**Background**

A small maker of science-teaching equipment sells through school-supply dealers. Teachers ask for a solar powered toy car kit that shows how sunlight becomes motion. It is put together at a bench and then run by supervised children of eight and over, on smooth floors and dry pavement. About 200 a year are expected.

**Goals**

- Run on sunlight alone, with 1 W at 6 V in full sun and no stored energy.
- Start unaided on level pavement in full sun and travel at 1 to 2 m/s, so that a child can walk beside it.
- Run straight, drifting no more than 1 m sideways in 5 m.
- Take no harm when blocked against a wall in full sun.
- Let children see each step from panel to turning wheel.
- Let a child switch it off by hand.

**Constraints**

- The finished car fits a storage box of 260 x 180 x 100 mm inside.
- Mass is at most 250 g. There is no payload.
- Ground clearance is at least 10 mm, for pavement joints.
- The frame and running gear survive a 50 N push from a hand leaning on the middle of the car.
- It is used dry, at 5 to 35 °C, and stored in classrooms whose humidity changes with the seasons.
- Screws and nuts are ISO metric, so that a school can replace them.
- Edges and points satisfy EN 71-1.
- Works cost is at most €45 a car, with no more than €1,500 spent on tooling for the whole product.

The designer's answer:

**What one watt has to move**

The car weighs about 2 N. I estimate rolling and bearing drag at 1.8 mN·m at the driven axle. The hand load is 50 N near the middle. A blocked car adds a stalled motor, but the panel limits itself to about 0.2 A.

**Decisions**

1. **A flexible thin-film panel forms the roof.** It is bought at 6 V and 1 W, 228 x 137 mm, with eyelets, junction box and leads. Glass of that area and 3 mm thick would weigh about 230 g, nearly the whole allowance. The flexible panel weighs about 46 g with its fittings.

2. **The motor lies on top of the deck, under the high end of the roof.** It is a low-current 6 V brushed motor, 31 mm across. Hung under a deck 30 mm above the floor, it would touch the ground. On top it is also in view. The roof falls from 14° at the rear to 9° at the nose, so it clears the motor and needs only short screws in front.

3. **A belt reduces 2.5 to 1.** The motor gives an estimated 1.1 mN·m running and 3.2 at stall. Driving the axle directly, it would start with 3.2 against the 1.8 needed, which leaves little for weaker sun. With pitch diameters of 9.2 and 23 mm and 85% efficiency, the axle gets 1.1 x 2.5 x 0.85 = 2.3 mN·m running and 3.2 x 2.5 x 0.85 = 6.8 starting. Gears would need more exact shaft centres than a motor laid in glue gives.

4. **The belt runs in 40° vees.** At stall it must pull 3.2 / 4.6 = 0.70 N. Each run carries about 0.41 N, and the small pulley has 159° of wrap. At a friction of 0.4 a flat groove would pass about 0.41 N; the vee passes about 0.75 N. By that sum a new belt stalls the motor before it slips, but 7% on an assumed friction doesn't prove it. The pull must be measured on the pulleys, and a shorter belt chosen if it falls short.

5. **Wheels are 50 mm discs outside the deck.** The storage box leaves room for them there. The 25 mm pulley leaves 25 - 12.5 = 12.5 mm to the floor. A 40 mm wheel would leave 7.5 mm and miss the target. The wheels are 3 mm MDF without tyres, which saves pieces and rolling drag but costs grip. Two slots let the driven pulley show through.

6. **The deck is 3 mm MDF, 228 x 136 mm.** With 50 N at the switch, the bending moment is 50 x 76.5 x 103.5 / 180 = 2,200 N·mm. Counting only the 116 mm of full-thickness board there, the stress is 12.6 MPa, against about 23 MPa for thin MDF. A 2 mm board would reach 28 MPa. A 6 mm board would add 70 g and break the mass limit.

7. **Each axle runs in a closed bearer.** The axle lies 5 mm below the deck, too far for a thin tube glued straight to the board. A 128 mm MDF bearer is glued into a shallow housing and carries a flanged acetal tube in each end. Housing play of 0.2 mm and bearing play of 0.3 mm can skew the two axles by about 8 mrad together. That is a 22 m turning radius, or 0.55 m of drift in 5 m.

8. **Axles are 303 stainless, 3 mm, with 2 mm ends.** The shoulders set the hubs' positions and leave 1 mm of end play. The hand load puts about 19 N on the worst wheel, 6.5 mm outside the shoulder: 19 x 6.5 / 0.785 = 157 MPa, against a proof stress of at least 190 MPa for annealed 303.

9. **Hubs and axle pulley are ABS; tubes, collars and motor pulley are acetal.** The first group is glued to the wheels, and acetal bonds poorly. The second group runs on steel or is only pressed on.

10. **The deck itself sets the belt tension.** The can lies on the edges of an 8 mm slot, with its front edge against the slot's end. This fixes the shaft centres at 37.4 mm and lines up the grooves before hot melt holds the motor. A bracket would be one more piece to make and adjust.

11. **Four M3 screws carry the roof.** Captive 9 mm washers spread the clamp: 0.2 N·m gives about 330 N, or 6 MPa on the board. Conical washers on the deck nuts keep the clamp as the MDF shrinks and swells. The nuts at the eyelets only bear lightly and are held by thread lock.

12. **A rocker switch faces down.** The roof covers the top, so a finger reaches it from below. Black hot melt buries its tabs in a blunt heap, which a pressed-down panel meets after about 6 mm.

**Making 200 a year**

A mould for even one small plastic piece could use up the tooling allowance, so every piece made here is cut from board or bar.

- Deck: routed and drilled from the underside in one set-up, then painted, with the bearers' housings left bare.
- Bearers: routed from 12 mm board; eyes drilled and reamed from the ends in a jig.
- Wheels: laser-cut, drilled at the bore, painted, with the hub's glue face left bare.
- Axles: turned from 3 mm bar, so the running surface stays uncut; ends knurled.
- Tubes, hubs, collars and pulleys: turned from bar. One bore size, 1.98 mm, serves all plastic pieces pressed on 2 mm ends.
- Bought: panel, motor, belt, switch, screws, nuts, adhesive, wire and tape.

**Wiring**

One loop runs from panel plus to switch, motor and panel minus. Wires are 1.3 mm over the insulation. Potting in the junction box takes any pull off the solder pads. There is no circuit board. Swapping the motor leads reverses the car.

**Assembly and service**

1. Press the tubes into the bearers; glue the bearers to the deck.
2. Snap in the switch; fit the nose screws and their deck nuts.
3. Press the large pulley on the rear axle, slide both axles through, and press on the hubs.
4. Press the small pulley on the motor, seat the motor and glue it.
5. Solder the switch wires and bury the tabs; stretch on the belt.
6. Press and glue the wheels; add the collars; check that the car rolls straight.
7. Fit the long screws to the roof, lower it, and secure all four corners.
8. Solder the leads, check direction in sunlight, and tape the splices.

A new belt goes on over the wheel. Taking the roof right off means opening two taped splices.

**Check against the brief**

- Sunlight only, 6 V and 1 W: met by the panel's rating.
- Start and speed: to be tested. Starting torque is 6.8 against 1.8 mN·m; an estimated 600 rpm gives 1.6 m/s. Tyreless wheels may slip on polished floors; if they do, the driven pair needs rubber tyres.
- Straight running: to be tested; the plays alone give 0.55 m.
- Blocked car: to be tested. The panel cannot put more than about 1 W into the motor. An aged belt slips first.
- Visible drive: met; motor, belt and motor pulley are open to view, and the driven pulley shows through the wheel's slots.
- Hand switch: met, from below.
- Box: met, at 232 x 160 x 84 mm in 260 x 180 x 100.
- Mass: met on estimate, 200 g; a cautious sum of the pieces reaches about 225 g of the 250 allowed.
- Ground clearance: met, 12.5 mm at the pulley against 10.
- 50 N at the middle: to be tested. Deck and axles hold by calculation; bearer joints and wheels are unproved. Between its corner screws the laminate has only motor and switch to land on, and is not made to be leant on; the brief asks that only of the frame and running gear. The same push above the motor, off the middle, would put about 290 MPa in an axle end and could bend it; ends of 2.5 mm would bring that down to about 150 MPa.
- Climate: to be tested, chiefly the hot melt in heat. The MDF must stay dry.
- ISO metric screws and nuts: met, all M3.
- EN 71-1: to be tested. Axle ends are chamfered and collars rounded, but the axles stand 1.5 mm beyond the collars and must be cut to 157 mm to end flush. The rear screws are M3 x 55 and end 0.4 mm below their nuts. At 60 mm they would stand 5.4 mm below, and fingers lifting the car by its rear corners could be scratched on the bare threads.
- Cost: not costed; the €45, and the €1,500 for jigs and other tooling, need quotes before release. Routed and laser-cut board, turned plastics, the glued motor and the absence of moulds serve it.

The known weak spot is a sideways blow. Only 9 N at a wheel's rim puts 9 x 25 / 0.785 = 287 MPa in the thin axle end, so a hand can bend it. The thin ends allow small bores and simple pressed wheels, but this stays open. At 2.5 mm, with bores to suit, the same blow gives 147 MPa, though 12 N could still bend them. The buyer has yet to say how hard a blow the car must take.

design.py (build123d, millimetres) builds the pieces and their assembly, and ends with product, the parts list, where each made piece names the folder of its shop programs. Its other words: bodies: what moves as one, the first standing still; joins: how the copies of a body hold; joints: a tree, each at 0 in the pose drawn; holds_by: the pair that keeps a setting, or hand, or load; flexible: thin and springy; couples: gears, screws, belts and cables; rolls: how it runs on the floor; cables: drawn only; order: each copy with the way it comes from, and how far; show: about six seconds of the product at work; along: threaded on before the wire is fixed; in_place: wound, tied or threaded where it sits; yearly: how many are made in a year; spec: the ratings, loads, sizes and flows of such a product; drives: what moves each axis.

FILE: design.py
"""Solar toy car: a fibreboard deck on four disc wheels, roofed by a flexible panel that feeds one belt-drive motor."""
import math

from build123d import *

# x runs to the nose, y to the left; the origin is on the floor under the middle of the rear axle.

# Wheels and axles
WHEELBASE = 180
AXLES = (0, WHEELBASE)
WHEEL_D = 50
WHEEL_T = 3
WHEEL_Y = 73  # inner face, from the car's middle
SLOT_R = 12.5
SLOT_W = 5
SLOT_ARC = 54  # between the centres of its round ends
REAR_SLOT_ANGLE = 174
FRONT_SLOT_ANGLE = 113
LEFT_SLOT_ANGLE = 0
AXLE_D = 3  # between its shoulders
AXLE_END_D = 2
AXLE_L = 160
SHOULDER_Y = 68  # hubs and pulley are pressed home against these shoulders
AXLE_Z = WHEEL_D / 2
AXLE_CHAMFER = 0.3
KNURL_FROM, KNURL_TO = 1.5, 11  # straight knurl, about 2.15 over its crests, under collar, wheel and hub, from each axle end
WHEEL_BORE = 1.9  # pressed on the knurl
HUB_BORE = 5 / 64 * IN  # every pressed plastic bore: under 1% tight on the rod, so that the knurl's crests do the gripping
HUB_D = 5  # its end runs against the guide tube's flange
HUB_L = WHEEL_Y - SHOULDER_Y
HUB_FLANGE_D, HUB_FLANGE_T = 14, 1.5  # glued to the wheel's bare inner face
COLLAR_D = 4
COLLAR_L = 2.5
COLLAR_EDGE = 0.8
LEAD_IN = 0.3

# Plain bearings: a short flanged guide tube in each of a bearer's two eyes
END_PLAY = 1  # left between the axle's shoulders and the two flanges
EYE_D, EYE_L = 5, 12
TUBE_D = EYE_D + 0.1  # pressed in; the hub outside it keeps it captive
TUBE_L = 8  # within the eye
TUBE_BORE = 3.3  # runs with a drop of light oil
TUBE_FLANGE_D, TUBE_FLANGE_T = 8, 3.5
BEARER_L = 2 * (SHOULDER_Y - TUBE_FLANGE_T) - END_PLAY
BEARER_W, BEARER_T, BEARER_CORNER = 14, 12, 2.5
BEARER_WEB = 2.5  # its thickness between the eyes
HOUSING_PLAY, HOUSING_DEPTH = 0.2, 0.5  # in the deck's underside, closed all round
HOUSING_L, HOUSING_W = BEARER_L + HOUSING_PLAY, BEARER_W + HOUSING_PLAY

# Deck
DECK_L = 228
DECK_W = 136
DECK_T = 3
DECK_NOSE = 207
DECK_Z = 30  # underside
DECK_TOP = DECK_Z + DECK_T
DECK_HOLE = 3.2
AXLE_DROP = DECK_Z + HOUSING_DEPTH - AXLE_Z  # from the bearer's glued face

# Belt stage
BELT_W = 1.5
BELT_T = 1.2
BELT_FREE = 118  # inside length, 4.9 shorter than fitted
MOTOR_PITCH_D = 9.2
AXLE_PITCH_D = 23
RATIO = AXLE_PITCH_D / MOTOR_PITCH_D
PULLEY_W = 3.6
VEE_ANGLE, VEE_FLOOR = 40, 1  # the belt wedges between the grooves' flanks
VEE_CLEAR = 0.5  # from the belt down to the groove's floor
MOTOR_PULLEY_D = 10
AXLE_PULLEY_D = 25
BELT_Y = -WHEEL_Y + PULLEY_W / 2

# Motor
MOTOR_D = 31
MOTOR_X = 29.5
MOTOR_Y = -59  # front face
SEAT_W = 8  # the can lies on the two edges of this slot in the deck, which sets the belt's tension
MOTOR_RISE = math.sqrt(MOTOR_D ** 2 - SEAT_W ** 2) / 2
MOTOR_Z = DECK_TOP + MOTOR_RISE
CAN_L = 20
CAN_EDGE = 1
CAN_WALL = 0.8
CAN_BORE = MOTOR_D - 2 * CAN_WALL
BOSS_D, BOSS_H = 8.5, 1.5
BUSH_D, BUSH_L = 6.5, 4
CAP_D, CAP_L = 30, 4
CAP_BACK = -CAN_L - CAP_L
CAP_NOTCH_W, CAP_NOTCH_DEPTH = 2, 0.8  # two notches in its rim
CAP_SPIGOT = 1.5
CAP_WALL = 1.5
CAP_BOSS_H = 1.5
SHAFT_D = 2  # knurled under the pulley
SHAFT_PLAY = 0.04
ROTOR_PLAY = 0.1  # at each end
SHAFT_OUT = 14.3
REAR_BUSH_D, REAR_BUSH_L = 5, 2.2
MAGNET_T, MAGNET_L, MAGNET_ARC = 3, 12, 140
CORE_D, CORE_L, CORE_HUB, CORE_ARM, CORE_SHOE, CORE_GAP = 22.6, 7, 7, 3, 1.4, 2.5
CORE_Z = -8.5  # middle of core and magnets
CORE_POLES = 3
COIL_T, COIL_FROM, COIL_TO = 2.4, 4, 8.8
COMMUTATOR_D, COMMUTATOR_L = 4.4, 6
BRUSH_T, BRUSH_W, BRUSH_Z = 0.3, 2, -20.5
TERMINAL_R, TERMINAL_L = 10, 3
BELT_CENTRES = math.hypot(MOTOR_X, MOTOR_Z - AXLE_Z)
BELT_SLOPE = math.degrees(math.atan2(MOTOR_Z - AXLE_Z, MOTOR_X))

# Hot-melt bed: length, width and corner radius at each height
GLUE_ROWS = [(0, 35, 15, 5), (2.5, 33.5, 14.5, 5), (6, 25, 12, 4)]
GLUE_AT = (1, 8.5)  # its middle, from the middle of the motor's face
BEAD_Y, BEAD_W, BEAD_T = 3.5, 4.5, 0.8  # the bead over the can
MOTOR_TAPE_FROM = 11  # black tape covers the can from here to the end cap
TAPE_T = 0.18

# Motor seat; lengths run back from the can's face
SEAT_STOP = CAN_EDGE - math.sqrt(CAN_EDGE ** 2 - (CAN_EDGE + MOTOR_RISE - MOTOR_D / 2) ** 2)  # the can's rounded edge stops here, with both grooves in line
SEAT_STEP, SEAT_END, SEAT_CORNER = 9.5, 25, 1
SEAT_TAPE_W = 2 * math.sqrt((MOTOR_D / 2 + TAPE_T) ** 2 - MOTOR_RISE ** 2)  # wider behind the step, so that the taped end lies level
SEAT_SLOTS = [(MOTOR_Y + (start + SEAT_END) / 2, width, SEAT_END - start) for start, width in ((SEAT_STOP, SEAT_W), (SEAT_STEP, SEAT_TAPE_W))]

# M3 fasteners
M3 = 3
M3_PITCH = 0.5
M3_CLEAR = 3.4
NUT_AF, NUT_H = 5.5, 2.4
PAN_D, PAN_H = 5.6, 2.4
SUNK_D = 6.72
POST_SCREW_L = 55  # head and thread as ISO 7045; ends 0.4 below the lower deck nut, clear of lifting fingers
NOSE_SCREW_L = 14
COVER_SCREW_L = 10  # 6.7 of it in the base
NOSE_SCREW_X = 197.5
WASHER_D, WASHER_BORE, WASHER_T = 9, 3.2, 0.8  # captive on the deck nuts and nose screws; tightened to 0.2 N m, they press the board with 6 MPa

# Solar panel; lengths run along its face from the rear edge
PANEL_L = 228
PANEL_W = 137
PANEL_T = 0.8
PANEL_CORNER = 4
REAR_SLOPE = 14
NOSE_SLOPE = 9
REAR_FLAT = 58
SAG_R = 1000
SAG_TURN = REAR_SLOPE - NOSE_SLOPE
SAG_L = SAG_R * math.radians(SAG_TURN)
INLAY = 0.2  # cells, collectors and pads lie this deep in the laminate
CELLS, CELL_W, CELL_PITCH = 4, 25, 27
CELL_FROM, CELL_TO = 44.5, 205.5
BAND_L, BAND_W = 11, 120
EYELET_INSET = 6.5
EYELET_Y = PANEL_W / 2 - EYELET_INSET
EYELET_RIM, EYELET_DOME = 9, 0.8
EYELET_BORE, EYELET_TUBE = 4, 4.4  # wide enough to lie at the panel's slope on an upright screw
EYELET_ROLL_D, EYELET_ROLL = 7.5, 0.6
PAD_D, PAD_X, PAD_Y = 4, 4, 6  # solder pads, from the junction's middle

# Junction box, fitted with its leads by the panel's maker
JUNCTION_AT = 19
JUNCTION_L = 31
JUNCTION_W = 57
COVER_T = 2.5
JUNCTION_SCREWS = [(x, y) for x in (-7, 7) for y in (-20.5, 20.5)]
BASE_L, BASE_W, BASE_T = 24, 50, 8
POCKET_L, POCKET_W, POCKET_R, POCKET_DEPTH = 16, 26, 3, 2
CHANNEL_W = 3.2  # way out for both leads
POTTING_L = 8

# Miniature rocker switch, worked from below; it fits the standard 13.5 x 8.5 cut-out, 0.2 longer in a wall over 1.5
SWITCH_X, SWITCH_Y = 76.5, -22.5
SWITCH_CUT_L, SWITCH_CUT_W = 13.7, 8.5
SWITCH_WALL = 1.8
SWITCH_RECESS_L, SWITCH_RECESS_W, SWITCH_RECESS_R = 20, 15, 2
CORNER_RELIEF_D, CORNER_RELIEF_IN = 2, 0.6
SWITCH_L, SWITCH_W, SWITCH_DEPTH = 13.2, 8.2, 10.5
SWITCH_RIM_L, SWITCH_RIM_W, SWITCH_RIM_T = 15, 10.5, 1.5
SWITCH_TABS, SWITCH_TAB_W, SWITCH_TAB_T, SWITCH_TAB_L = (0, 5), 2.8, 0.8, 6
ROCKER_L, ROCKER_W, ROCKER_PIN_D, ROCKER_PLAY, ROCKER_TILT = 10.9, 6.5, 1.2, 0.3, 11
SWITCH_Z = DECK_TOP - SWITCH_WALL
HEAP_L, HEAP_W, HEAP_R = SWITCH_L + 2, SWITCH_W + 2, 2  # black hot melt round the switch and over its tabs; laid by hand, it is less even
HEAP_H = 18  # 3.3 over the tabs and 6 under the laminate
SOLDER_Z = -SWITCH_DEPTH - SWITCH_TAB_L + 1.5  # where the wires meet the tabs

# Leads and their tape
WIRE_D = 1.3
WIRE_PITCH = 1.5  # two side by side
LEAD_WRAP = Location((-12.3, -36, 64), (0, 15, 0))
MINUS_SPLICE = Location((-13, -37.5, 49.5))
PLUS_SPLICE = Location((-7.5, -34, 49.3), (0, -56, 0))
WRAP_D, WRAP_L = 4.5, 5
SPLICE_D, SPLICE_L = 3, 11
FLAG_T = 2 * TAPE_T
WRAP_FLAG = [(0, -2.4), (2, -2.4), (4, 1), (2, 2.4), (0, 2.4)]
MINUS_FLAG = [(0, 4), (-1, 0), (-5.5, -9), (-2, -11), (0, -14.5), (-0.8, -7.5), (-0.8, -5.5), (0, -5.5)]
PLUS_FLAG = [(0, 5.5), (-6.5, 2), (-9, -5.5), (-5.8, -3.6), (-4.2, -5.5), (0, -5.5)]

ON_FLOOR = (Align.CENTER, Align.CENTER, Align.MIN)
HANGING = (Align.CENTER, Align.CENTER, Align.MAX)
FLIP = Rot(0, 180, 0)


def station(s):
    """The place on the panel's face at s from its rear edge: a flat, the sag, and a flat again."""
    turn = min(max(s - REAR_FLAT, 0), SAG_L) / SAG_R
    on_sag = Location((min(s, REAR_FLAT) + SAG_R * math.sin(turn), 0, SAG_R * (1 - math.cos(turn))), (0, -math.degrees(turn), 0))
    return on_sag * Pos(max(s - REAR_FLAT - SAG_L, 0), 0, 0)


def over_eyelet(slope):
    """From the panel's face up to the level head or nut that bears on the high side of a sloping eyelet."""
    return EYELET_DOME / math.cos(math.radians(slope)) + PAN_D / 2 * math.tan(math.radians(slope))


def under_eyelet(slope):
    """From the panel's face down to the level nut that carries the low side of a sloping eyelet."""
    return (PANEL_T + EYELET_ROLL) / math.cos(math.radians(slope)) + PAN_D / 2 * math.tan(math.radians(slope))


def vee_groove(rim, pitch):
    """The corners (radius, half width) of a pulley's groove: at its floor and at the rim."""
    floor = (pitch - BELT_T) / 2 - VEE_CLEAR
    return (floor, VEE_FLOOR / 2), (rim / 2, VEE_FLOOR / 2 + (rim / 2 - floor) * math.tan(math.radians(VEE_ANGLE / 2)))


def across(x, y, z, turn=0):
    """A round piece with its z pointing out of the car's side."""
    return Location((x, y, z), (90 if y < 0 else -90, 0, turn))


# The four corner screws stand square to the deck, and the eyelets lie at the panel's own slope between head and nuts.
SIDES = (-EYELET_Y, EYELET_Y)
NOSE_EYELET_Z = DECK_TOP + WASHER_T + NUT_H + under_eyelet(NOSE_SLOPE)
PANEL = Location((NOSE_SCREW_X, 0, NOSE_EYELET_Z), (0, NOSE_SLOPE, 0)) * station(PANEL_L - EYELET_INSET).inverse()
POST_X, _, REAR_EYELET_Z = (PANEL * station(EYELET_INSET)).position
CORNERS = [(x, y) for x in (POST_X, NOSE_SCREW_X) for y in SIDES]
JUNCTION = PANEL * station(JUNCTION_AT)
CHANNEL_Z = -PANEL_T - POCKET_DEPTH / 2
MOTOR = across(MOTOR_X, MOTOR_Y, MOTOR_Z, 90)
SWITCH = Location((SWITCH_X, SWITCH_Y, SWITCH_Z), (180, 0, 90))
CORNER_RELIEFS = [(x * (SWITCH_CUT_W / 2 - CORNER_RELIEF_IN), y * (SWITCH_CUT_L / 2 - CORNER_RELIEF_IN)) for x in (-1, 1) for y in (-1, 1)]
WHEELS = [(0, -WHEEL_Y, REAR_SLOT_ANGLE), (0, WHEEL_Y, LEFT_SLOT_ANGLE), (WHEELBASE, -WHEEL_Y, FRONT_SLOT_ANGLE), (WHEELBASE, WHEEL_Y, LEFT_SLOT_ANGLE)]


# Chassis
def make_deck():
    with BuildPart() as deck:
        with Locations((DECK_NOSE - DECK_L / 2, 0, 0)):
            Box(DECK_L, DECK_W, DECK_T, align=ON_FLOOR)
        with Locations(*[(x, y, DECK_T) for x, y in CORNERS]):
            Hole(DECK_HOLE / 2)
        with BuildSketch():  # housings keep the bearers parallel and centred
            with Locations(*[(x, 0) for x in AXLES]):
                RectangleRounded(HOUSING_W, HOUSING_L, BEARER_CORNER)
        extrude(amount=HOUSING_DEPTH, mode=Mode.SUBTRACT)
        with BuildSketch():  # motor seat
            for y, width, length in SEAT_SLOTS:
                with Locations((MOTOR_X, y)):
                    RectangleRounded(width, length, SEAT_CORNER)
        extrude(amount=DECK_T, mode=Mode.SUBTRACT)
        with BuildSketch():  # thins the board to what the switch can grip
            with Locations((SWITCH_X, SWITCH_Y)):
                RectangleRounded(SWITCH_RECESS_W, SWITCH_RECESS_L, SWITCH_RECESS_R)
        extrude(amount=DECK_T - SWITCH_WALL, mode=Mode.SUBTRACT)
        with BuildSketch():
            with Locations((SWITCH_X, SWITCH_Y)):
                Rectangle(SWITCH_CUT_W, SWITCH_CUT_L)
                with Locations(*CORNER_RELIEFS):
                    Circle(CORNER_RELIEF_D / 2)
        extrude(amount=DECK_T, mode=Mode.SUBTRACT)
    return deck.part


def make_bearer():
    """Glued into its housing under the deck; its two closed eyes carry the guide tubes in line."""
    with BuildPart() as bearer:
        with BuildSketch():
            RectangleRounded(BEARER_L, BEARER_W, BEARER_CORNER)
        extrude(amount=BEARER_T)
        with Locations((0, 0, BEARER_WEB)):
            Box(BEARER_L - 2 * EYE_L, BEARER_W, BEARER_T, align=ON_FLOOR, mode=Mode.SUBTRACT)
        with Locations(*[Location((end * BEARER_L / 2, 0, AXLE_DROP), (0, end * 90, 0)) for end in (-1, 1)]):
            CounterSinkHole(EYE_D / 2, EYE_D / 2 + LEAD_IN, depth=EYE_L, counter_sink_angle=90)
    return bearer.part


def make_guide_tube():
    """Its flange seats on the bearer's end at z = 0 and takes the hub's thrust."""
    with BuildPart() as tube:
        Cylinder(TUBE_D / 2, TUBE_L, align=ON_FLOOR)
        chamfer(tube.edges().sort_by(Axis.Z)[-1], LEAD_IN)
        Cylinder(TUBE_FLANGE_D / 2, TUBE_FLANGE_T, align=HANGING)
        with Locations((0, 0, TUBE_L), Pos(0, 0, -TUBE_FLANGE_T) * FLIP):
            CounterSinkHole(TUBE_BORE / 2, TUBE_BORE / 2 + LEAD_IN, counter_sink_angle=90)
    return tube.part


# Running gear
def make_axle():
    with BuildPart() as axle:
        Cylinder(AXLE_END_D / 2, AXLE_L)
        chamfer(axle.edges().filter_by(GeomType.CIRCLE), AXLE_CHAMFER)
        Cylinder(AXLE_D / 2, 2 * SHOULDER_Y)
    return axle.part


def make_wheel():
    with BuildPart() as wheel:
        with BuildSketch():
            Circle(WHEEL_D / 2)
            for middle in (0, 180):
                with BuildLine(mode=Mode.PRIVATE) as arc:
                    CenterArc((0, 0), SLOT_R, middle - SLOT_ARC / 2, SLOT_ARC)
                SlotArc(arc.wire(), SLOT_W, mode=Mode.SUBTRACT)
        extrude(amount=WHEEL_T)
        with Locations(Plane.YX):  # the axle enters from the inner face
            CounterSinkHole(WHEEL_BORE / 2, WHEEL_BORE / 2 + LEAD_IN, counter_sink_angle=90)
    return wheel.part


def make_wheel_hub():
    """Stops on the axle's shoulder and keeps the thin wheel square and fast; the axle pulley is the fourth hub."""
    with BuildPart() as hub:
        Cylinder(HUB_FLANGE_D / 2, HUB_FLANGE_T, align=ON_FLOOR)
        Cylinder(HUB_D / 2, HUB_L, align=ON_FLOOR)
        with Locations((0, 0, HUB_L)):
            CounterSinkHole(HUB_BORE / 2, HUB_BORE / 2 + LEAD_IN, counter_sink_angle=90)
    return hub.part


def make_collar():
    with BuildPart() as collar:
        Cylinder(COLLAR_D / 2, COLLAR_L, align=ON_FLOOR)
        fillet(collar.edges().sort_by(Axis.Z)[-1], COLLAR_EDGE)
        Hole(HUB_BORE / 2)
    return collar.part


# Belt stage; each pulley stands on its outer face, and the shaft enters from the top
def groove_section(rim, pitch):
    (floor, narrow), (top, wide) = vee_groove(rim, pitch)
    with BuildSketch(Plane.XZ, mode=Mode.PRIVATE) as section:
        with Locations((0, PULLEY_W / 2)):
            Polygon((floor, -narrow), (top, -wide), (top + 1, -wide), (top + 1, wide), (top, wide), (floor, narrow), align=None)
    return section.sketch


def make_motor_pulley():
    with BuildPart() as pulley:
        Cylinder(MOTOR_PULLEY_D / 2, PULLEY_W, align=ON_FLOOR)
        revolve(groove_section(MOTOR_PULLEY_D, MOTOR_PITCH_D), Axis.Z, mode=Mode.SUBTRACT)
        with Locations((0, 0, PULLEY_W)):
            CounterSinkHole(HUB_BORE / 2, HUB_BORE / 2 + LEAD_IN, counter_sink_angle=90)
    return pulley.part


def make_axle_pulley():
    with BuildPart() as pulley:
        Cylinder(AXLE_PULLEY_D / 2, PULLEY_W, align=ON_FLOOR)
        revolve(groove_section(AXLE_PULLEY_D, AXLE_PITCH_D), Axis.Z, mode=Mode.SUBTRACT)
        Cylinder(HUB_D / 2, HUB_L, align=ON_FLOOR)
        with Locations((0, 0, HUB_L)):
            CounterSinkHole(HUB_BORE / 2, HUB_BORE / 2 + LEAD_IN, counter_sink_angle=90)
    return pulley.part


def make_belt():
    """As fitted, with the axle at the origin and the motor along x."""
    lean = math.asin((AXLE_PITCH_D - MOTOR_PITCH_D) / 2 / BELT_CENTRES)
    with BuildPart() as belt:
        with BuildSketch():
            for side, mode in ((BELT_T, Mode.ADD), (-BELT_T, Mode.SUBTRACT)):
                big, small = (AXLE_PITCH_D + side) / 2, (MOTOR_PITCH_D + side) / 2
                rear = Vector(big * math.sin(lean), big * math.cos(lean))
                front = Vector(BELT_CENTRES + small * math.sin(lean), small * math.cos(lean))
                with BuildLine():
                    Line(rear, front)
                    ThreePointArc(front, (BELT_CENTRES + small, 0), (front.X, -front.Y))
                    Line((front.X, -front.Y), (rear.X, -rear.Y))
                    ThreePointArc((rear.X, -rear.Y), (-big, 0), rear)
                make_face(mode=mode)
        extrude(amount=BELT_W / 2, both=True)
    return belt.part


# The bought motor; its front face lies on z = 0 and its shaft points to +z
def make_motor_can():
    with BuildPart() as can:
        Cylinder(MOTOR_D / 2, CAN_L, align=HANGING)
        fillet(can.edges().sort_by(Axis.Z)[-1], CAN_EDGE)
        Cylinder(BOSS_D / 2, BOSS_H, align=ON_FLOOR)
        fillet(can.edges().sort_by(Axis.Z)[-1], 0.5)
        with Locations((0, 0, -CAN_WALL)):
            Cylinder(CAN_BORE / 2, CAN_L, align=HANGING, mode=Mode.SUBTRACT)
        Hole(BUSH_D / 2)
    return can.part


def make_motor_front_bush():
    with BuildPart() as bush:
        Cylinder(BUSH_D / 2, BUSH_L, align=ON_FLOOR)
        chamfer(bush.edges().sort_by(Axis.Z)[-1], 0.4)
        Hole((SHAFT_D + SHAFT_PLAY) / 2)
    return bush.part


def make_motor_rear_bush():
    with BuildPart() as bush:
        Cylinder(REAR_BUSH_D / 2, REAR_BUSH_L, align=HANGING)
        Hole((SHAFT_D + SHAFT_PLAY) / 2)
    return bush.part


def make_motor_magnet():
    with BuildPart() as magnet:
        with BuildSketch(Plane.XZ):
            with Locations(((CAN_BORE - MAGNET_T) / 2, CORE_Z)):
                Rectangle(MAGNET_T, MAGNET_L)
        revolve(axis=Axis.Z, revolution_arc=MAGNET_ARC)
    return magnet.part


def make_motor_end_cap():
    with BuildPart() as cap:
        with Locations((0, 0, -CAN_L)):
            Cylinder(CAP_D / 2, CAP_L, align=HANGING)
            fillet(cap.edges().sort_by(Axis.Z)[0], 1)
            Cylinder(CAN_BORE / 2, CAP_SPIGOT, align=ON_FLOOR)
        with Locations((0, 0, CAP_BACK)):
            Cylinder(BOSS_D / 2, CAP_BOSS_H, align=HANGING)
            with PolarLocations(CAP_D / 2, 2, 90):
                Box(2 * CAP_NOTCH_DEPTH, CAP_NOTCH_W, CAP_L, align=ON_FLOOR, mode=Mode.SUBTRACT)
        with Locations((0, 0, CAP_BACK + CAP_WALL)):
            Cylinder(CAN_BORE / 2 - CAP_WALL, CAN_L, align=ON_FLOOR, mode=Mode.SUBTRACT)
            Cylinder(REAR_BUSH_D / 2, REAR_BUSH_L, align=HANGING, mode=Mode.SUBTRACT)
            with PolarLocations(TERMINAL_R, 2):
                Box(BRUSH_T, BRUSH_W, 2 * CAP_L, mode=Mode.SUBTRACT)
    return cap.part


def make_motor_brush():
    """A terminal through the end cap, with a spring arm that lies on the commutator."""
    with BuildPart() as brush:
        with Locations((TERMINAL_R, 0, CAP_BACK - TERMINAL_L)):
            Box(BRUSH_T, BRUSH_W, BRUSH_Z + BRUSH_W / 2 - CAP_BACK + TERMINAL_L, align=ON_FLOOR)
        with Locations((TERMINAL_R, 0, BRUSH_Z)):
            Box(BRUSH_T, COMMUTATOR_D / 2, BRUSH_W, align=(Align.CENTER, Align.MIN, Align.CENTER))
        with Locations((TERMINAL_R + BRUSH_T / 2, COMMUTATOR_D / 2, BRUSH_Z)):
            Box(TERMINAL_R + BRUSH_W, BRUSH_T, BRUSH_W, align=(Align.MAX, Align.MIN, Align.CENTER))
    return brush.part


def make_motor_shaft():
    with BuildPart() as shaft:
        with Locations((0, 0, SHAFT_OUT)):
            Cylinder(SHAFT_D / 2, SHAFT_OUT - CAP_BACK - CAP_WALL + REAR_BUSH_L - ROTOR_PLAY, align=HANGING)
        chamfer(shaft.edges().filter_by(GeomType.CIRCLE), 0.2)
    return shaft.part


def make_motor_core():
    """Three-pole laminated core, with the thrust sleeve that bears on the front bush."""
    with BuildPart() as core:
        with BuildSketch(Plane.XY.offset(CORE_Z)):
            Circle(CORE_D / 2)
            Circle(CORE_D / 2 - CORE_SHOE, mode=Mode.SUBTRACT)
            with PolarLocations(CORE_D / 2, CORE_POLES, 180 / CORE_POLES):
                Rectangle(4 * CORE_SHOE, CORE_GAP, mode=Mode.SUBTRACT)
            with PolarLocations(0, CORE_POLES):
                Rectangle((CORE_D - CORE_SHOE) / 2, CORE_ARM, align=(Align.MIN, Align.CENTER))
            Circle(CORE_HUB / 2)
        extrude(amount=CORE_L / 2, both=True)
        with Locations((0, 0, CORE_Z)):
            Cylinder(SHAFT_D, -CORE_Z - CAN_WALL - ROTOR_PLAY, align=ON_FLOOR)
        Hole(SHAFT_D / 2)
    return core.part


def make_motor_coil():
    with BuildPart() as coil:
        with BuildSketch(Plane.YZ.offset(COIL_FROM)):
            with Locations((0, CORE_Z)):
                RectangleRounded(CORE_ARM + 2 * COIL_T, CORE_L + 2 * COIL_T, COIL_T)
                Rectangle(CORE_ARM, CORE_L, mode=Mode.SUBTRACT)
        extrude(amount=COIL_TO - COIL_FROM)
    return coil.part


def make_motor_commutator():
    with BuildPart() as commutator:
        with Locations((0, 0, CAP_BACK + CAP_WALL + ROTOR_PLAY)):
            Cylinder(COMMUTATOR_D / 2, COMMUTATOR_L, align=ON_FLOOR)
            with PolarLocations(COMMUTATOR_D / 2, CORE_POLES):
                Box(1, 0.3, COMMUTATOR_L, align=ON_FLOOR, mode=Mode.SUBTRACT)
            Hole(SHAFT_D / 2)
    return commutator.part


def make_glue_bed():
    """Hot melt as it sets: a pool under the can and a bead over it. The origin is on the deck, under the can's face."""
    on_axis = Plane((0, 0, MOTOR_RISE), x_dir=(1, 0, 0), z_dir=(0, 1, 0))
    with BuildPart() as glue:
        with BuildSketch(Plane.YZ):
            with Locations((BEAD_Y, on_axis.origin.Z + MOTOR_D / 2)):
                Ellipse(BEAD_W / 2, BEAD_T)
        revolve(axis=Axis(on_axis.origin, on_axis.z_dir))
        split(bisect_by=Plane.XY.offset(GLUE_ROWS[1][0] + 1))
        for height, length, width, corner in GLUE_ROWS:
            with BuildSketch(Plane.XY.offset(height)):
                with Locations(GLUE_AT):
                    RectangleRounded(length, width, corner)
        loft()
        with BuildSketch(on_axis):
            Circle(MOTOR_D / 2)
        extrude(amount=CAN_L, mode=Mode.SUBTRACT)
        with BuildSketch(on_axis.offset(MOTOR_TAPE_FROM)):
            Circle(MOTOR_D / 2 + TAPE_T)
        extrude(amount=CAN_L, mode=Mode.SUBTRACT)
    return glue.part


def make_motor_tape():
    with BuildPart() as tape:
        with BuildSketch(Plane.XY.offset(-MOTOR_TAPE_FROM)):
            Circle(MOTOR_D / 2 + TAPE_T)
            Circle(MOTOR_D / 2, mode=Mode.SUBTRACT)
        extrude(amount=MOTOR_TAPE_FROM - CAN_L)
    return tape.part


# The bought panel, as it sags; the origin is the middle of the rear edge of its face
def panel_section(start, end, depth):
    """The side view of a layer from start to end, between the face and that depth."""
    def at(s, down):
        point = (station(s) * Pos(0, 0, -down)).position
        return point.X, point.Z

    with BuildSketch(Plane.XZ, mode=Mode.PRIVATE) as section:
        with BuildLine():
            for down in (0, depth):
                Line(at(start, down), at(REAR_FLAT, down))
                ThreePointArc(at(REAR_FLAT, down), at(REAR_FLAT + SAG_L / 2, down), at(REAR_FLAT + SAG_L, down))
                Line(at(REAR_FLAT + SAG_L, down), at(end, down))
            for s in (start, end):
                Line(at(s, 0), at(s, depth))
        make_face()
    return section.sketch


CELL_PLACES = [Pos(0, (k - (CELLS - 1) / 2) * CELL_PITCH, 0) for k in range(CELLS)]
BAND_PLACES = [station(CELL_FROM - BAND_L / 2), station(CELL_TO + BAND_L / 2)]
PAD_PLACES = [station(JUNCTION_AT) * Pos(x, PAD_Y, -PANEL_T) for x in (PAD_X, -PAD_X)]
EYELET_PLACES = [station(s) * Pos(0, y, 0) for s in (EYELET_INSET, PANEL_L - EYELET_INSET) for y in SIDES]


def make_panel_cell():
    with BuildPart() as cell:
        extrude(panel_section(CELL_FROM, CELL_TO, INLAY), CELL_W / 2, both=True)
    return cell.part


def make_panel_collector():
    with BuildPart() as band:
        Box(BAND_L, BAND_W, INLAY, align=HANGING)
    return band.part


def make_panel_pad():
    with BuildPart() as pad:
        Cylinder(PAD_D / 2, INLAY, align=ON_FLOOR)
    return pad.part


def make_panel_eyelet():
    with BuildPart() as eyelet:
        Cylinder(EYELET_RIM / 2, EYELET_DOME, align=ON_FLOOR)
        fillet(eyelet.edges().sort_by(Axis.Z)[-1], 0.9 * EYELET_DOME)
        Cylinder(EYELET_TUBE / 2, PANEL_T, align=HANGING)
        with Locations((0, 0, -PANEL_T)):
            Cylinder(EYELET_ROLL_D / 2, EYELET_ROLL, align=HANGING)
        fillet(eyelet.edges().sort_by(Axis.Z)[0], EYELET_ROLL / 2)
        Hole(EYELET_BORE / 2)
        fillet(eyelet.edges().group_by(Axis.Z)[-1].sort_by(SortBy.RADIUS)[0], EYELET_DOME / 2)
    return eyelet.part


def make_panel_laminate():
    cell, band, pad = make_panel_cell(), make_panel_collector(), make_panel_pad()
    with BuildPart() as laminate:
        extrude(panel_section(0, PANEL_L, PANEL_T), PANEL_W / 2, both=True)
        upright = laminate.edges().filter_by(lambda e: abs(e.length - PANEL_T) < 0.01).sort_by(Axis.X)
        fillet(upright[:2] + upright[-2:], PANEL_CORNER)
        with Locations(*EYELET_PLACES):
            Cylinder(EYELET_TUBE / 2, 4 * PANEL_T, mode=Mode.SUBTRACT)
        with Locations(*[station(JUNCTION_AT) * Pos(x, y) for x, y in JUNCTION_SCREWS]):
            Cylinder(M3_CLEAR / 2, 4 * PANEL_T, mode=Mode.SUBTRACT)
        for inlay, places in ((cell, CELL_PLACES), (band, BAND_PLACES), (pad, PAD_PLACES)):
            with Locations(*places):
                add(inlay, mode=Mode.SUBTRACT)
    return laminate.part


# The panel's own junction box
def make_junction_cover():
    with BuildPart() as cover:
        Box(JUNCTION_L, JUNCTION_W, COVER_T, align=ON_FLOOR)
        with Locations(*[(x, y, COVER_T) for x, y in JUNCTION_SCREWS]):
            CounterSinkHole(M3_CLEAR / 2, SUNK_D / 2, counter_sink_angle=90)  # for ISO 10642 M3
    return cover.part


def make_junction_base():
    """Under the laminate: it shields the two solder joints and guides the leads out at the side."""
    with BuildPart() as base:
        Box(BASE_L, BASE_W, BASE_T, align=HANGING)
        with BuildSketch():
            RectangleRounded(POCKET_L, POCKET_W, POCKET_R)
            Rectangle(CHANNEL_W, BASE_W, align=(Align.CENTER, Align.MAX))
        extrude(amount=-POCKET_DEPTH, mode=Mode.SUBTRACT)
        with Locations(*JUNCTION_SCREWS):
            Hole(M3 / 2)
    return base.part


def make_lead_potting():
    """Fills the channel's mouth round both leads, so that a pull on them never reaches the solder pads."""
    with BuildPart() as potting:
        with BuildSketch(Plane.XZ):
            Rectangle(CHANNEL_W, POCKET_DEPTH)
            with GridLocations(WIRE_PITCH, 0, 2, 1):
                Circle(WIRE_D / 2, mode=Mode.SUBTRACT)
        extrude(amount=-POTTING_L)
    return potting.part


# Standard fasteners
def make_pan_screw(length):
    with BuildPart() as screw:
        with BuildSketch(Plane.XZ):
            with BuildLine():
                Polyline((1.6, PAN_H), (0, PAN_H), (0, -length), (M3 / 2 - 0.35, -length), (M3 / 2, 0.35 - length), (M3 / 2, 0), (PAN_D / 2, 0), (PAN_D / 2, 1))
                RadiusArc((PAN_D / 2, 1), (1.6, PAN_H), -1.7)
            make_face()
        revolve(axis=Axis.Z)
        with Locations((0, 0, PAN_H)):
            for turn in (0, 90):  # cross recess
                Box(3, 0.7, 2.6, rotation=(0, 0, turn), mode=Mode.SUBTRACT)
    return screw.part


def make_nose_screw():
    """With its captive washer, which bears on the deck at z = 0."""
    plain = make_pan_screw(NOSE_SCREW_L)
    with BuildPart() as screw:
        Cylinder(WASHER_D / 2, WASHER_T, align=ON_FLOOR)
        with Locations((0, 0, WASHER_T)):
            add(plain)
    return screw.part


def make_cover_screw():
    head = (SUNK_D - M3) / 2
    with BuildPart() as screw:
        Cone(M3 / 2, SUNK_D / 2, head, align=HANGING)
        Cylinder(M3 / 2, COVER_SCREW_L, align=HANGING)
        chamfer(screw.edges().sort_by(Axis.Z)[0], 0.3)
        with BuildSketch():
            RegularPolygon(1, 6, major_radius=False)
        extrude(amount=-1.3, mode=Mode.SUBTRACT)
    return screw.part


def make_nut():
    with BuildPart() as nut:
        Cylinder(NUT_AF / 2 + 0.45, NUT_H, align=ON_FLOOR)
        chamfer(nut.edges().filter_by(GeomType.CIRCLE), 0.4)
        with BuildSketch():
            RegularPolygon(NUT_AF / 2, 6, major_radius=False)
        extrude(amount=NUT_H, mode=Mode.INTERSECT)
        Hole(M3 / 2)
    return nut.part


def make_deck_nut():
    """With its captive conical washer pressed flat; that spring keeps the clamp as the board shrinks and swells."""
    plain = make_nut()
    with BuildPart() as nut:
        Cylinder(WASHER_D / 2, WASHER_T, align=ON_FLOOR)
        Hole(WASHER_BORE / 2)
        with Locations((0, 0, WASHER_T)):
            add(plain)
    return nut.part


# The bought switch; its rim seats on z = 0 and its rocker faces +z
def make_switch_housing():
    end = SWITCH_L / 2
    with BuildPart() as housing:
        Box(SWITCH_RIM_L, SWITCH_RIM_W, SWITCH_RIM_T, align=ON_FLOOR)
        fillet(housing.edges().filter_by(Axis.Z), 1)
        chamfer(housing.faces().sort_by(Axis.Z)[-1].edges(), 0.5)
        Box(SWITCH_L, SWITCH_W, SWITCH_DEPTH, align=HANGING)
        with BuildSketch(Plane.XZ):  # snap wedges, sprung out behind the deck
            Polygon((end, -SWITCH_WALL), (end, -0.65 * SWITCH_DEPTH), (end + 0.7, -SWITCH_WALL - 0.3), (SWITCH_CUT_L / 2, -SWITCH_WALL), align=None)
            mirror(about=Plane.YZ)
        extrude(amount=SWITCH_W / 4, both=True)
        with Locations((0, 0, -4)):  # well for the rocker
            Box(ROCKER_L + ROCKER_PLAY, ROCKER_W + ROCKER_PLAY, SWITCH_DEPTH, align=ON_FLOOR, mode=Mode.SUBTRACT)
        with Locations((0, 0, SWITCH_RIM_T / 2)):
            Cylinder(ROCKER_PIN_D / 2 + 0.05, ROCKER_W + 1.2, rotation=(90, 0, 0), mode=Mode.SUBTRACT)
        with Locations(*[(x, 0, -SWITCH_DEPTH) for x in SWITCH_TABS]):
            Box(SWITCH_TAB_T, SWITCH_TAB_W, SWITCH_TAB_L, align=HANGING)
    return housing.part


def make_switch_rocker():
    reach = ROCKER_L / 2
    rise = 1 + reach * math.tan(math.radians(ROCKER_TILT))
    with BuildPart() as rocker:
        with BuildSketch(Plane.XZ):
            Circle(reach)
            Polygon((0, 1), (-reach, rise), (-reach, -2), (reach, -2), (reach, rise), align=None, mode=Mode.INTERSECT)
        extrude(amount=ROCKER_W / 2, both=True)
        Cylinder(ROCKER_PIN_D / 2, ROCKER_W + 1.1, rotation=(90, 0, 0))
    return rocker.part


def make_switch_glue():
    """Buries tabs and solder joints and bonds the switch in. A panel that is pressed down lands on its blunt crown, and its wall takes that to the deck."""
    housing = make_switch_housing()
    with BuildPart() as glue:
        with BuildSketch(Plane.XY.offset(-SWITCH_WALL)):
            RectangleRounded(HEAP_L, HEAP_W, HEAP_R)
        extrude(amount=-HEAP_H)
        fillet(glue.faces().sort_by(Axis.Z)[0].edges(), 0.9 * HEAP_R)
        add(housing, mode=Mode.SUBTRACT)
        Box(SWITCH_L, SWITCH_W, SWITCH_DEPTH, align=HANGING, mode=Mode.SUBTRACT)
        with BuildSketch(Plane.XZ):  # where the two wires lie in it
            with Locations(*[(x, SOLDER_Z) for x in SWITCH_TABS]):
                Circle(WIRE_D / 2)
        extrude(amount=-HEAP_W, mode=Mode.SUBTRACT)
    return glue.part


# Insulating tape, with its wires along z
def make_lead_wrap():
    with BuildPart() as wrap:
        Cylinder(WRAP_D / 2, WRAP_L)
        fillet(wrap.edges().filter_by(GeomType.CIRCLE), 0.6)
        with BuildSketch(Plane.XZ):
            Polygon(*WRAP_FLAG, align=None)
        extrude(amount=FLAG_T / 2, both=True)
        with GridLocations(WIRE_PITCH, 0, 2, 1):
            Hole(WIRE_D / 2)
    return wrap.part


def make_splice_tape(flag):
    """Wound round a soldered splice, with its ends pinched together into a flag."""
    with BuildPart() as tape:
        Cylinder(SPLICE_D / 2, SPLICE_L)
        with BuildSketch(Plane.XZ):
            Polygon(*flag, align=None)
        extrude(amount=FLAG_T / 2, both=True)
        Cylinder(WIRE_D / 2, SPLICE_L, mode=Mode.SUBTRACT)
    return tape.part

if __name__ == "__main__":
    bearer, tube = make_bearer(), make_guide_tube()
    axle, wheel, hub, collar = make_axle(), make_wheel(), make_wheel_hub(), make_collar()
    magnet, brush, coil = make_motor_magnet(), make_motor_brush(), make_motor_coil()
    cell, collector, pad, eyelet = make_panel_cell(), make_panel_collector(), make_panel_pad(), make_panel_eyelet()
    post_screw, nose_screw, cover_screw = make_pan_screw(POST_SCREW_L), make_nose_screw(), make_cover_screw()
    nut, deck_nut = make_nut(), make_deck_nut()
    assembly = Compound(children=[
        Location((0, 0, DECK_Z)) * make_deck(),  # Deck-1
        *[Location((x, 0, DECK_Z + HOUSING_DEPTH), (180, 0, 90)) * bearer for x in AXLES],  # Bearer
        *[across(x, end * BEARER_L / 2, AXLE_Z) * FLIP * tube for x in AXLES for end in (-1, 1)],  # Guide tube
        *[across(x, 0, AXLE_Z) * axle for x in AXLES],  # Axle
        *[across(x, y, AXLE_Z, turn) * wheel for x, y, turn in WHEELS],  # Wheel
        *[across(x, y, AXLE_Z) * FLIP * hub for x, y, _ in WHEELS[1:]],  # Wheel hub
        *[across(x, y, AXLE_Z) * Pos(0, 0, WHEEL_T) * collar for x, y, _ in WHEELS],  # Collar
        across(0, -WHEEL_Y, AXLE_Z) * FLIP * make_axle_pulley(),  # Axle pulley-1
        across(MOTOR_X, -WHEEL_Y, MOTOR_Z) * FLIP * make_motor_pulley(),  # Motor pulley-1
        across(0, BELT_Y, AXLE_Z, BELT_SLOPE) * make_belt(),  # Belt-1
        Location((MOTOR_X, MOTOR_Y, DECK_TOP)) * make_glue_bed(),  # Glue bed-1
        MOTOR * make_motor_tape(),  # Motor tape-1
        MOTOR * make_motor_can(),  # Motor can-1
        MOTOR * make_motor_end_cap(),  # Motor end cap-1
        MOTOR * Pos(0, 0, -CAN_WALL) * make_motor_front_bush(),  # Motor front bush-1
        MOTOR * Pos(0, 0, CAP_BACK + CAP_WALL) * make_motor_rear_bush(),  # Motor rear bush-1
        *[MOTOR * Rot(0, 0, turn - MAGNET_ARC / 2) * magnet for turn in (90, 270)],  # Motor magnet
        *[MOTOR * Rot(0, 0, turn) * brush for turn in (0, 180)],  # Motor brush
        MOTOR * make_motor_shaft(),  # Motor shaft-1
        MOTOR * make_motor_core(),  # Motor core-1
        *[MOTOR * Rot(0, 0, k * 360 / CORE_POLES) * coil for k in range(CORE_POLES)],  # Motor coil
        MOTOR * make_motor_commutator(),  # Motor commutator-1
        PANEL * make_panel_laminate(),  # Panel laminate-1
        *[PANEL * place * cell for place in CELL_PLACES],  # Panel cell
        *[PANEL * place * collector for place in BAND_PLACES],  # Panel collector
        *[PANEL * place * pad for place in PAD_PLACES],  # Panel pad
        *[PANEL * place * eyelet for place in EYELET_PLACES],  # Panel eyelet
        JUNCTION * make_junction_cover(),  # Junction cover-1
        JUNCTION * Pos(0, 0, -PANEL_T) * make_junction_base(),  # Junction base-1
        JUNCTION * Pos(0, -BASE_W / 2, CHANNEL_Z) * make_lead_potting(),  # Lead potting-1
        *[JUNCTION * Pos(x, y, COVER_T) * cover_screw for x, y in JUNCTION_SCREWS],  # Cover screw
        *[Pos(POST_X, y, REAR_EYELET_Z + over_eyelet(REAR_SLOPE)) * post_screw for y in SIDES],  # Post screw
        *[Pos(NOSE_SCREW_X, y, DECK_Z) * FLIP * nose_screw for y in SIDES],  # Nose screw
        *[Pos(POST_X, y, REAR_EYELET_Z - under_eyelet(REAR_SLOPE) - NUT_H) * nut for y in SIDES],  # Nut
        *[Pos(NOSE_SCREW_X, y, NOSE_EYELET_Z + over_eyelet(NOSE_SLOPE)) * nut for y in SIDES],  # Nut
        *[Pos(x, y, DECK_TOP) * deck_nut for x, y in CORNERS],  # Deck nut
        *[Pos(POST_X, y, DECK_Z) * FLIP * deck_nut for y in SIDES],  # Deck nut
        SWITCH * make_switch_housing(),  # Switch housing-1
        SWITCH * Pos(0, 0, SWITCH_RIM_T / 2) * Rot(0, -ROCKER_TILT, 0) * make_switch_rocker(),  # Switch rocker-1
        SWITCH * make_switch_glue(),  # Switch glue-1
        LEAD_WRAP * make_lead_wrap(),  # Lead wrap-1
        MINUS_SPLICE * make_splice_tape(MINUS_FLAG),  # Minus splice tape-1
        PLUS_SPLICE * make_splice_tape(PLUS_FLAG),  # Plus splice tape-1
    ])


def copies(name, *numbers):
    return [f"{name}-{n}" for n in numbers]


def m3_thread(male, start, end, x=0, y=0):
    return {"male": male, "d": M3, "pitch": M3_PITCH, "from": [x, y, start], "to": [x, y, end]}


def lead(colour, *way):
    """A wire on the chassis through (point, direction) pairs."""
    return {"d": WIRE_D, "finish": f"{colour} plastic", "through": [["chassis", list(point), list(Vector(heading).normalized())] for point, heading in way]}


def on(place, point, heading):
    """A point and a direction of a placed piece, in the car's frame."""
    start = (place * Pos(*point)).position
    return start, (place * Pos(Vector(point) + Vector(heading))).position - start


def from_pad(side):
    """From a solder pad, along the junction base's channel and down through the wrap."""
    return [on(JUNCTION, (side * PAD_X, PAD_Y, -PANEL_T - WIRE_D / 2), (0, -1, 0)),
            on(JUNCTION, (side * WIRE_PITCH / 2, -POCKET_W / 2 + 2, CHANNEL_Z), (0, -1, 0)),
            on(JUNCTION, (side * WIRE_PITCH / 2, -BASE_W / 2 - 0.5, CHANNEL_Z), (0, -1, 0)),
            *[on(LEAD_WRAP, (side * WIRE_PITCH / 2, 0, z), (0, 0, -1)) for z in (WRAP_L / 2, 0, -WRAP_L / 2)]]


def through(splice):
    return [on(splice, (0, 0, z), (0, 0, -1)) for z in (SPLICE_L / 2, -SPLICE_L / 2)]


def on_terminal(side, heading):
    return on(MOTOR, (side * (TERMINAL_R + (BRUSH_T + WIRE_D) / 2), 0, CAP_BACK - TERMINAL_L + 1), heading)


def to_tab(k):
    """Straight in through the hot melt to one of the switch's tabs."""
    return [on(SWITCH, (SWITCH_TABS[k], y, SOLDER_Z), (0, -1, 0)) for y in (HEAP_W / 2 + 1, SWITCH_TAB_W / 2)]


# The motor gives 1.1 mN m running and 3.2 mN m at the panel's short-circuit current; the belt passes 85% of it.
# Each run of the belt is under 0.41 N. Wedged in its grooves, at a friction of 0.4, it pulls 0.75 N: a blocked car stalls the motor (0.70 N) before the belt slips.
# After a lasting set of 2% it still pulls 0.36 N, and running takes 0.24 N.
AXLE_RATED, AXLE_PEAK = (round(torque * RATIO * 0.85, 4) for torque in (0.0011, 0.0032))
MOTOR_UNIT = "low-current brushed DC motor 31 x 24, 6 V, 2700 rpm, 20 mA idle, 2 mm shaft with knurled end"
PANEL_UNIT = "flexible thin-film solar panel 6 V 1 W, 228 x 137, with 4 mm eyelets, fitted junction box and leads"
SWITCH_UNIT = "miniature snap-in rocker switch KCD11, on-off, 3 A"
TAPE = {"bought": "PVC insulating tape", "material": "PVC", "finish": "#0c0c0c plastic", "grams": 0.1}
HUBS = ["Axle pulley-1", *copies("Wheel hub", 1, 2, 3)]
ROTOR = ["Motor shaft-1", "Motor core-1", *copies("Motor coil", 1, 2, 3), "Motor commutator-1"]
STATOR = ["Motor can-1", "Motor end cap-1", "Motor front bush-1", "Motor rear bush-1", *copies("Motor magnet", 1, 2), *copies("Motor brush", 1, 2)]
LAMINATED = [*copies("Panel cell", 1, 2, 3, 4), *copies("Panel collector", 1, 2)]
JUNCTION_BOX = ["Junction cover-1", "Junction base-1", "Lead potting-1", *copies("Cover screw", 1, 2, 3, 4)]
SOLAR_PANEL = ["Panel laminate-1", *LAMINATED, *copies("Panel pad", 1, 2), *copies("Panel eyelet", 1, 2, 3, 4), *JUNCTION_BOX]
UP, DOWN, LEFT, RIGHT = [0, 0, 1], [0, 0, -1], [0, 1, 0], [0, -1, 0]

product = {
    "name": "Solar toy car",
    "yearly": 200,
    "pieces": {
        "Deck": {"folder": "deck", "material": "MDF", "finish": "#6cb010 paint"},
        "Bearer": {"folder": "bearer", "material": "MDF", "finish": "MDF"},
        "Guide tube": {"folder": "guide_tube", "material": "acetal (POM)", "finish": "white plastic"},
        "Axle": {"folder": "axle", "material": "stainless steel 303", "finish": "stainless steel"},
        "Wheel": {"folder": "wheel", "material": "MDF", "finish": "#140d0c paint"},
        "Wheel hub": {"folder": "wheel_hub", "material": "ABS", "finish": "white plastic"},
        "Collar": {"folder": "collar", "material": "acetal (POM)", "finish": "#1479a8 plastic"},
        "Axle pulley": {"folder": "axle_pulley", "material": "ABS", "finish": "white plastic"},
        "Motor pulley": {"folder": "motor_pulley", "material": "acetal (POM)", "finish": "white plastic"},
        "Belt": {"bought": f"rubber drive belt 70 Shore A, {BELT_W} x {BELT_T}, endless, inside length {BELT_FREE}", "material": "rubber", "finish": "#a88450 rubber", "grams": 0.25, "flexible": True},
        "Glue bed": {"bought": "clear hot-melt resin adhesive, EVA", "material": "resin", "finish": "clear", "grams": 1},  # a thermoplastic that sets as it cools
        "Switch glue": {"bought": "black hot-melt resin adhesive, EVA", "material": "resin", "finish": "#0c0c0c plastic", "grams": 1.6},
        "Motor can": {"bought": MOTOR_UNIT, "material": "steel", "finish": "zinc steel", "grams": 16},
        "Motor end cap": {"bought": MOTOR_UNIT, "material": "PA6", "finish": "black plastic", "grams": 2.2},
        "Motor front bush": {"bought": MOTOR_UNIT, "material": "sintered bronze", "finish": "#8a4520 metal", "grams": 0.8},
        "Motor rear bush": {"bought": MOTOR_UNIT, "material": "sintered bronze", "finish": "bronze", "grams": 0.25},
        "Motor magnet": {"bought": MOTOR_UNIT, "material": "bonded ferrite", "finish": "dark grey plastic", "grams": 4.3},
        "Motor brush": {"bought": MOTOR_UNIT, "material": "phosphor bronze", "finish": "brass", "grams": 0.1},
        "Motor shaft": {"bought": MOTOR_UNIT, "material": "steel", "finish": "steel", "grams": 1},
        "Motor core": {"bought": MOTOR_UNIT, "material": "electrical steel", "finish": "steel", "grams": 9.5},
        "Motor coil": {"bought": MOTOR_UNIT, "material": "copper", "finish": "copper", "grams": 1.8},
        "Motor commutator": {"bought": MOTOR_UNIT, "material": "copper", "finish": "copper", "grams": 0.4},
        "Panel laminate": {"bought": PANEL_UNIT, "material": "PET", "finish": "#f4bc48 plastic", "grams": 24},
        "Panel cell": {"bought": PANEL_UNIT, "material": "silicon", "finish": "#4a4548 plastic", "grams": 1},
        "Panel collector": {"bought": PANEL_UNIT, "material": "copper", "finish": "#484044 plastic", "grams": 0.6},
        "Panel pad": {"bought": PANEL_UNIT, "material": "tinned copper", "finish": "tinned", "grams": 0.02},
        "Panel eyelet": {"bought": PANEL_UNIT, "material": "brass", "finish": "#96846e metal", "grams": 0.25},
        "Junction cover": {"bought": PANEL_UNIT, "material": "ASA", "finish": "#1e1d1f plastic", "grams": 4.5},
        "Junction base": {"bought": PANEL_UNIT, "material": "ABS", "finish": "#1e1d1f plastic", "grams": 8.9,
                          "threads": [m3_thread(False, 0, -BASE_T, x, y) for x, y in JUNCTION_SCREWS]},
        "Lead potting": {"bought": PANEL_UNIT, "material": "resin", "finish": "black plastic", "grams": 0.03},
        "Cover screw": {"bought": PANEL_UNIT, "material": "steel", "finish": "blackened steel", "grams": 0.7,
                        "threads": [m3_thread(True, (M3 - SUNK_D) / 2, -COVER_SCREW_L)]},
        "Post screw": {"bought": f"long pan-head machine screw M3 x {POST_SCREW_L}, cross recess, fully threaded", "material": "steel", "finish": "zinc steel", "grams": 2.8,
                       "threads": [m3_thread(True, 0, -POST_SCREW_L)]},
        "Nose screw": {"bought": f"pan-head screw and washer assembly ISO 10644 M3 x {NOSE_SCREW_L}, cross recess, captive washer {WASHER_D} x {WASHER_T}",
                       "material": "steel", "finish": "zinc steel", "grams": 1.5, "threads": [m3_thread(True, 0, WASHER_T - NOSE_SCREW_L)]},
        "Deck nut": {"bought": f"combi nut M3 with captive conical washer {WASHER_D} x {WASHER_T}", "material": "steel", "finish": "zinc steel", "grams": 0.7,
                     "threads": [m3_thread(False, WASHER_T, WASHER_T + NUT_H)]},
        "Nut": {"bought": "ISO4032 M3", "finish": "zinc steel"},
        "Switch housing": {"bought": SWITCH_UNIT, "material": "pa66", "finish": "black plastic", "grams": 1.4},
        "Switch rocker": {"bought": SWITCH_UNIT, "material": "pa66", "finish": "black plastic", "grams": 0.5},
        "Motor tape": TAPE,
        "Lead wrap": TAPE,
        "Minus splice tape": TAPE,
        "Plus splice tape": TAPE,
    },
    "bodies": {
        "chassis": ["Deck-1"],
        "rear axle": ["Axle-1", "Axle pulley-1", "Wheel hub-1", *copies("Wheel", 1, 2), *copies("Collar", 1, 2)],
        "front axle": ["Axle-2", *copies("Wheel hub", 2, 3), *copies("Wheel", 3, 4), *copies("Collar", 3, 4)],
        "rotor": [*ROTOR, "Motor pulley-1"],
        "rocker": ["Switch rocker-1"],
    },
    "joins": [
        *[[f"Bearer-{n}", "Deck-1", "glue"] for n in (1, 2)],  # PVA, on bare board
        *[[f"Guide tube-{n}", f"Bearer-{(n + 1) // 2}", "press"] for n in (1, 2, 3, 4)],
        *[[f"{piece}-{n}", f"Axle-{(n + 1) // 2}", "press"] for piece in ("Wheel", "Collar") for n in (1, 2, 3, 4)],
        *[[hub, f"Axle-{(n + 1) // 2}", "press"] for n, hub in enumerate(HUBS, 1)],
        *[[hub, f"Wheel-{n}", "glue"] for n, hub in enumerate(HUBS, 1)],
        ["Motor pulley-1", "Motor shaft-1", "press"],
        *[[layer, "Panel laminate-1", "glue"] for layer in LAMINATED],  # heat-laminated under a clear film by the panel's maker
        ["Motor tape-1", "Motor can-1", "glue"],
        ["Glue bed-1", "Deck-1", "glue"],
        ["Motor can-1", "Glue bed-1", "glue"],
        ["Switch housing-1", "Deck-1", "snap"],
        ["Switch glue-1", "Deck-1", "glue"],
        ["Switch housing-1", "Switch glue-1", "glue"],
        # Each nut at an eyelet is run up until it just bears, and is fixed there with thread lock.
        *[[f"Nut-{n}", screw, "glue"] for n, screw in enumerate([*copies("Post screw", 1, 2), *copies("Nose screw", 1, 2)], 1)],
    ],
    "joints": [
        {"name": "rear axle", "type": "hinge", "on": "chassis", "moves": "rear axle", "at": [0, 0, AXLE_Z], "axis": LEFT},
        {"name": "front axle", "type": "hinge", "on": "chassis", "moves": "front axle", "at": [WHEELBASE, 0, AXLE_Z], "axis": LEFT},
        {"name": "motor shaft", "type": "hinge", "on": "chassis", "moves": "rotor", "at": [MOTOR_X, MOTOR_Y, MOTOR_Z], "axis": LEFT},
        {"name": "switch", "type": "hinge", "on": "chassis", "moves": "rocker", "at": [SWITCH_X, SWITCH_Y, SWITCH_Z - SWITCH_RIM_T / 2],
         "axis": list(on(SWITCH, (0, 0, 0), LEFT)[1]), "range": [0, 2 * ROCKER_TILT], "holds_by": ["Switch rocker-1", "Switch housing-1"]},
    ],
    "couples": [{"follows": "motor shaft", "drive": "rear axle", "between": ["Motor pulley-1", "Axle pulley-1"], "belt": "Belt-1"}],
    # The speed is that on pavement; lifted off the ground the axle reaches 1080 rpm.
    "drives": [{"joint": "rear axle", "by": ["Motor can-1", "Motor shaft-1"], "rated": AXLE_RATED, "peak": AXLE_PEAK, "speed": 3600, "brake": False}],
    "rolls": {"along": [1, 0, 0], "wheels": [["rear axle", "Wheel-1"], ["rear axle", "Wheel-2"], ["front axle", "Wheel-3"], ["front axle", "Wheel-4"]], "driven_by": "rear axle"},
    # One rail: the panel, 6 V and 0.17 A in full sun, 0.2 A at most. There is no driver, brake, encoder or sensor.
    # Red lead: plus pad, splice, switch. Black link: switch, motor. Black lead: minus pad, splice, motor.
    # The panel limits its own current, so there is no fuse. Each spliced lead is two wires soldered under the tape
    "cables": [
        lead("red", *from_pad(-1), ((-14.5, -35, 57), (0, 0.3, -1)), *through(PLUS_SPLICE),
             ((14, -29.5, 41), (1, 0.1, -0.2)), ((41, -29, 39.8), (1, 0, 0.05)), ((55, -29, 45.3), (1, 0, 0.35)), *to_tab(1)),
        lead("black", on_terminal(-1, (0, -1, 0)), ((42, -29.7, 38.4), (1, 0.2, 0.1)), ((55, -27.5, 44.4), (1, 0.2, 0.45)), *to_tab(0)),
        lead("black", *from_pad(1), *through(MINUS_SPLICE),
             ((-6.8, -37, 38), (1, 0.1, -0.1)), ((4, -35, 41.5), (1, 0.2, 0.3)), ((15, -32.5, 53), (0.5, 0, 1)), on_terminal(1, (0, -1, 0))),
    ],
    "order": [
        {"put": ["Deck-1"]},
        *[{"group": name, "steps": [{"put": [f"Bearer-{n}"]},
                                    {"put": [f"Guide tube-{2 * n - 1}"], "from": RIGHT, "travel": 15},
                                    {"put": [f"Guide tube-{2 * n}"], "from": LEFT, "travel": 15}]} for n, name in enumerate(("rear bearer", "front bearer"), 1)],
        {"put": ["@rear bearer"], "from": DOWN, "travel": 15},
        {"put": ["@front bearer"], "from": DOWN, "travel": 15},
        {"put": ["Switch housing-1", "Switch rocker-1"], "from": DOWN, "travel": 25},
        {"put": copies("Nose screw", 1, 2), "from": DOWN, "travel": 25},
        {"put": copies("Deck nut", 3, 4), "from": UP, "travel": 20},
        {"group": "driven axle", "steps": [{"put": ["Axle-1"]}, {"put": ["Axle pulley-1"], "from": RIGHT, "travel": 20}]},
        {"put": ["@driven axle"], "from": RIGHT, "travel": AXLE_L},
        {"put": ["Axle-2"], "from": RIGHT, "travel": AXLE_L},
        {"put": ["Wheel hub-2"], "from": RIGHT, "travel": 20},
        {"put": copies("Wheel hub", 1, 3), "from": LEFT, "travel": 20},
        {"group": "motor", "steps": [{"put": [*STATOR, *ROTOR]}, {"put": ["Motor tape-1"], "in_place": "wound"}, {"put": ["Motor pulley-1"], "from": RIGHT, "travel": 10}]},
        {"put": ["@motor"], "from": UP, "travel": 40},
        {"put": ["Glue bed-1"], "in_place": "poured"},  # with the motor lying in its seat, against the stop
        {"put": ["Switch glue-1"], "in_place": "poured"},  # once the red wire and the black link are soldered on
        {"put": ["Belt-1"], "in_place": "wound"},  # it is endless and is stretched over the pulleys' rims when the glue has set
        {"put": copies("Wheel", 1, 3), "from": RIGHT, "travel": 15},
        {"put": copies("Wheel", 2, 4), "from": LEFT, "travel": 15},
        {"put": copies("Collar", 1, 3), "from": RIGHT, "travel": 10},
        {"put": copies("Collar", 2, 4), "from": LEFT, "travel": 10},
        {"group": "roof", "steps": [
            {"put": SOLAR_PANEL},
            {"put": copies("Post screw", 1, 2), "from": UP, "travel": 70},
            {"put": copies("Nut", 1, 2), "from": DOWN, "travel": 65},
            {"put": copies("Deck nut", 1, 2), "from": DOWN, "travel": 20},
        ]},
        {"put": ["@roof"], "from": UP, "travel": 60},
        {"put": copies("Deck nut", 5, 6), "from": DOWN, "travel": 15},
        {"put": copies("Nut", 3, 4), "from": UP, "travel": 15},
        {"put": ["Lead wrap-1", "Minus splice tape-1", "Plus splice tape-1"], "in_place": "wound"},
    ],
    "show": [
        {"move": {"switch": 2 * ROCKER_TILT}, "seconds": 0.7},
        {"move": {"rear axle": 1080}, "seconds": 4.6},
        {"move": {"switch": 0}, "seconds": 0.7},
    ],
    "spec": {"grams": 200, "size": [DECK_NOSE + WHEEL_D / 2, AXLE_L, 84], "volts": 6, "watts": 1,
             "loads": [{"joint": "rear axle", "newton_metres": AXLE_PEAK},  # the motor stalls here
                       {"on": "Deck-1", "newtons": 50, "way": DOWN, "at": [WHEELBASE / 2, 0, DECK_TOP]},  # a hand leaning on the car
                       {"on": "Switch glue-1", "newtons": 50, "way": DOWN, "at": [SWITCH_X, SWITCH_Y, DECK_TOP + HEAP_H]}]},  # the same hand, through the panel
}
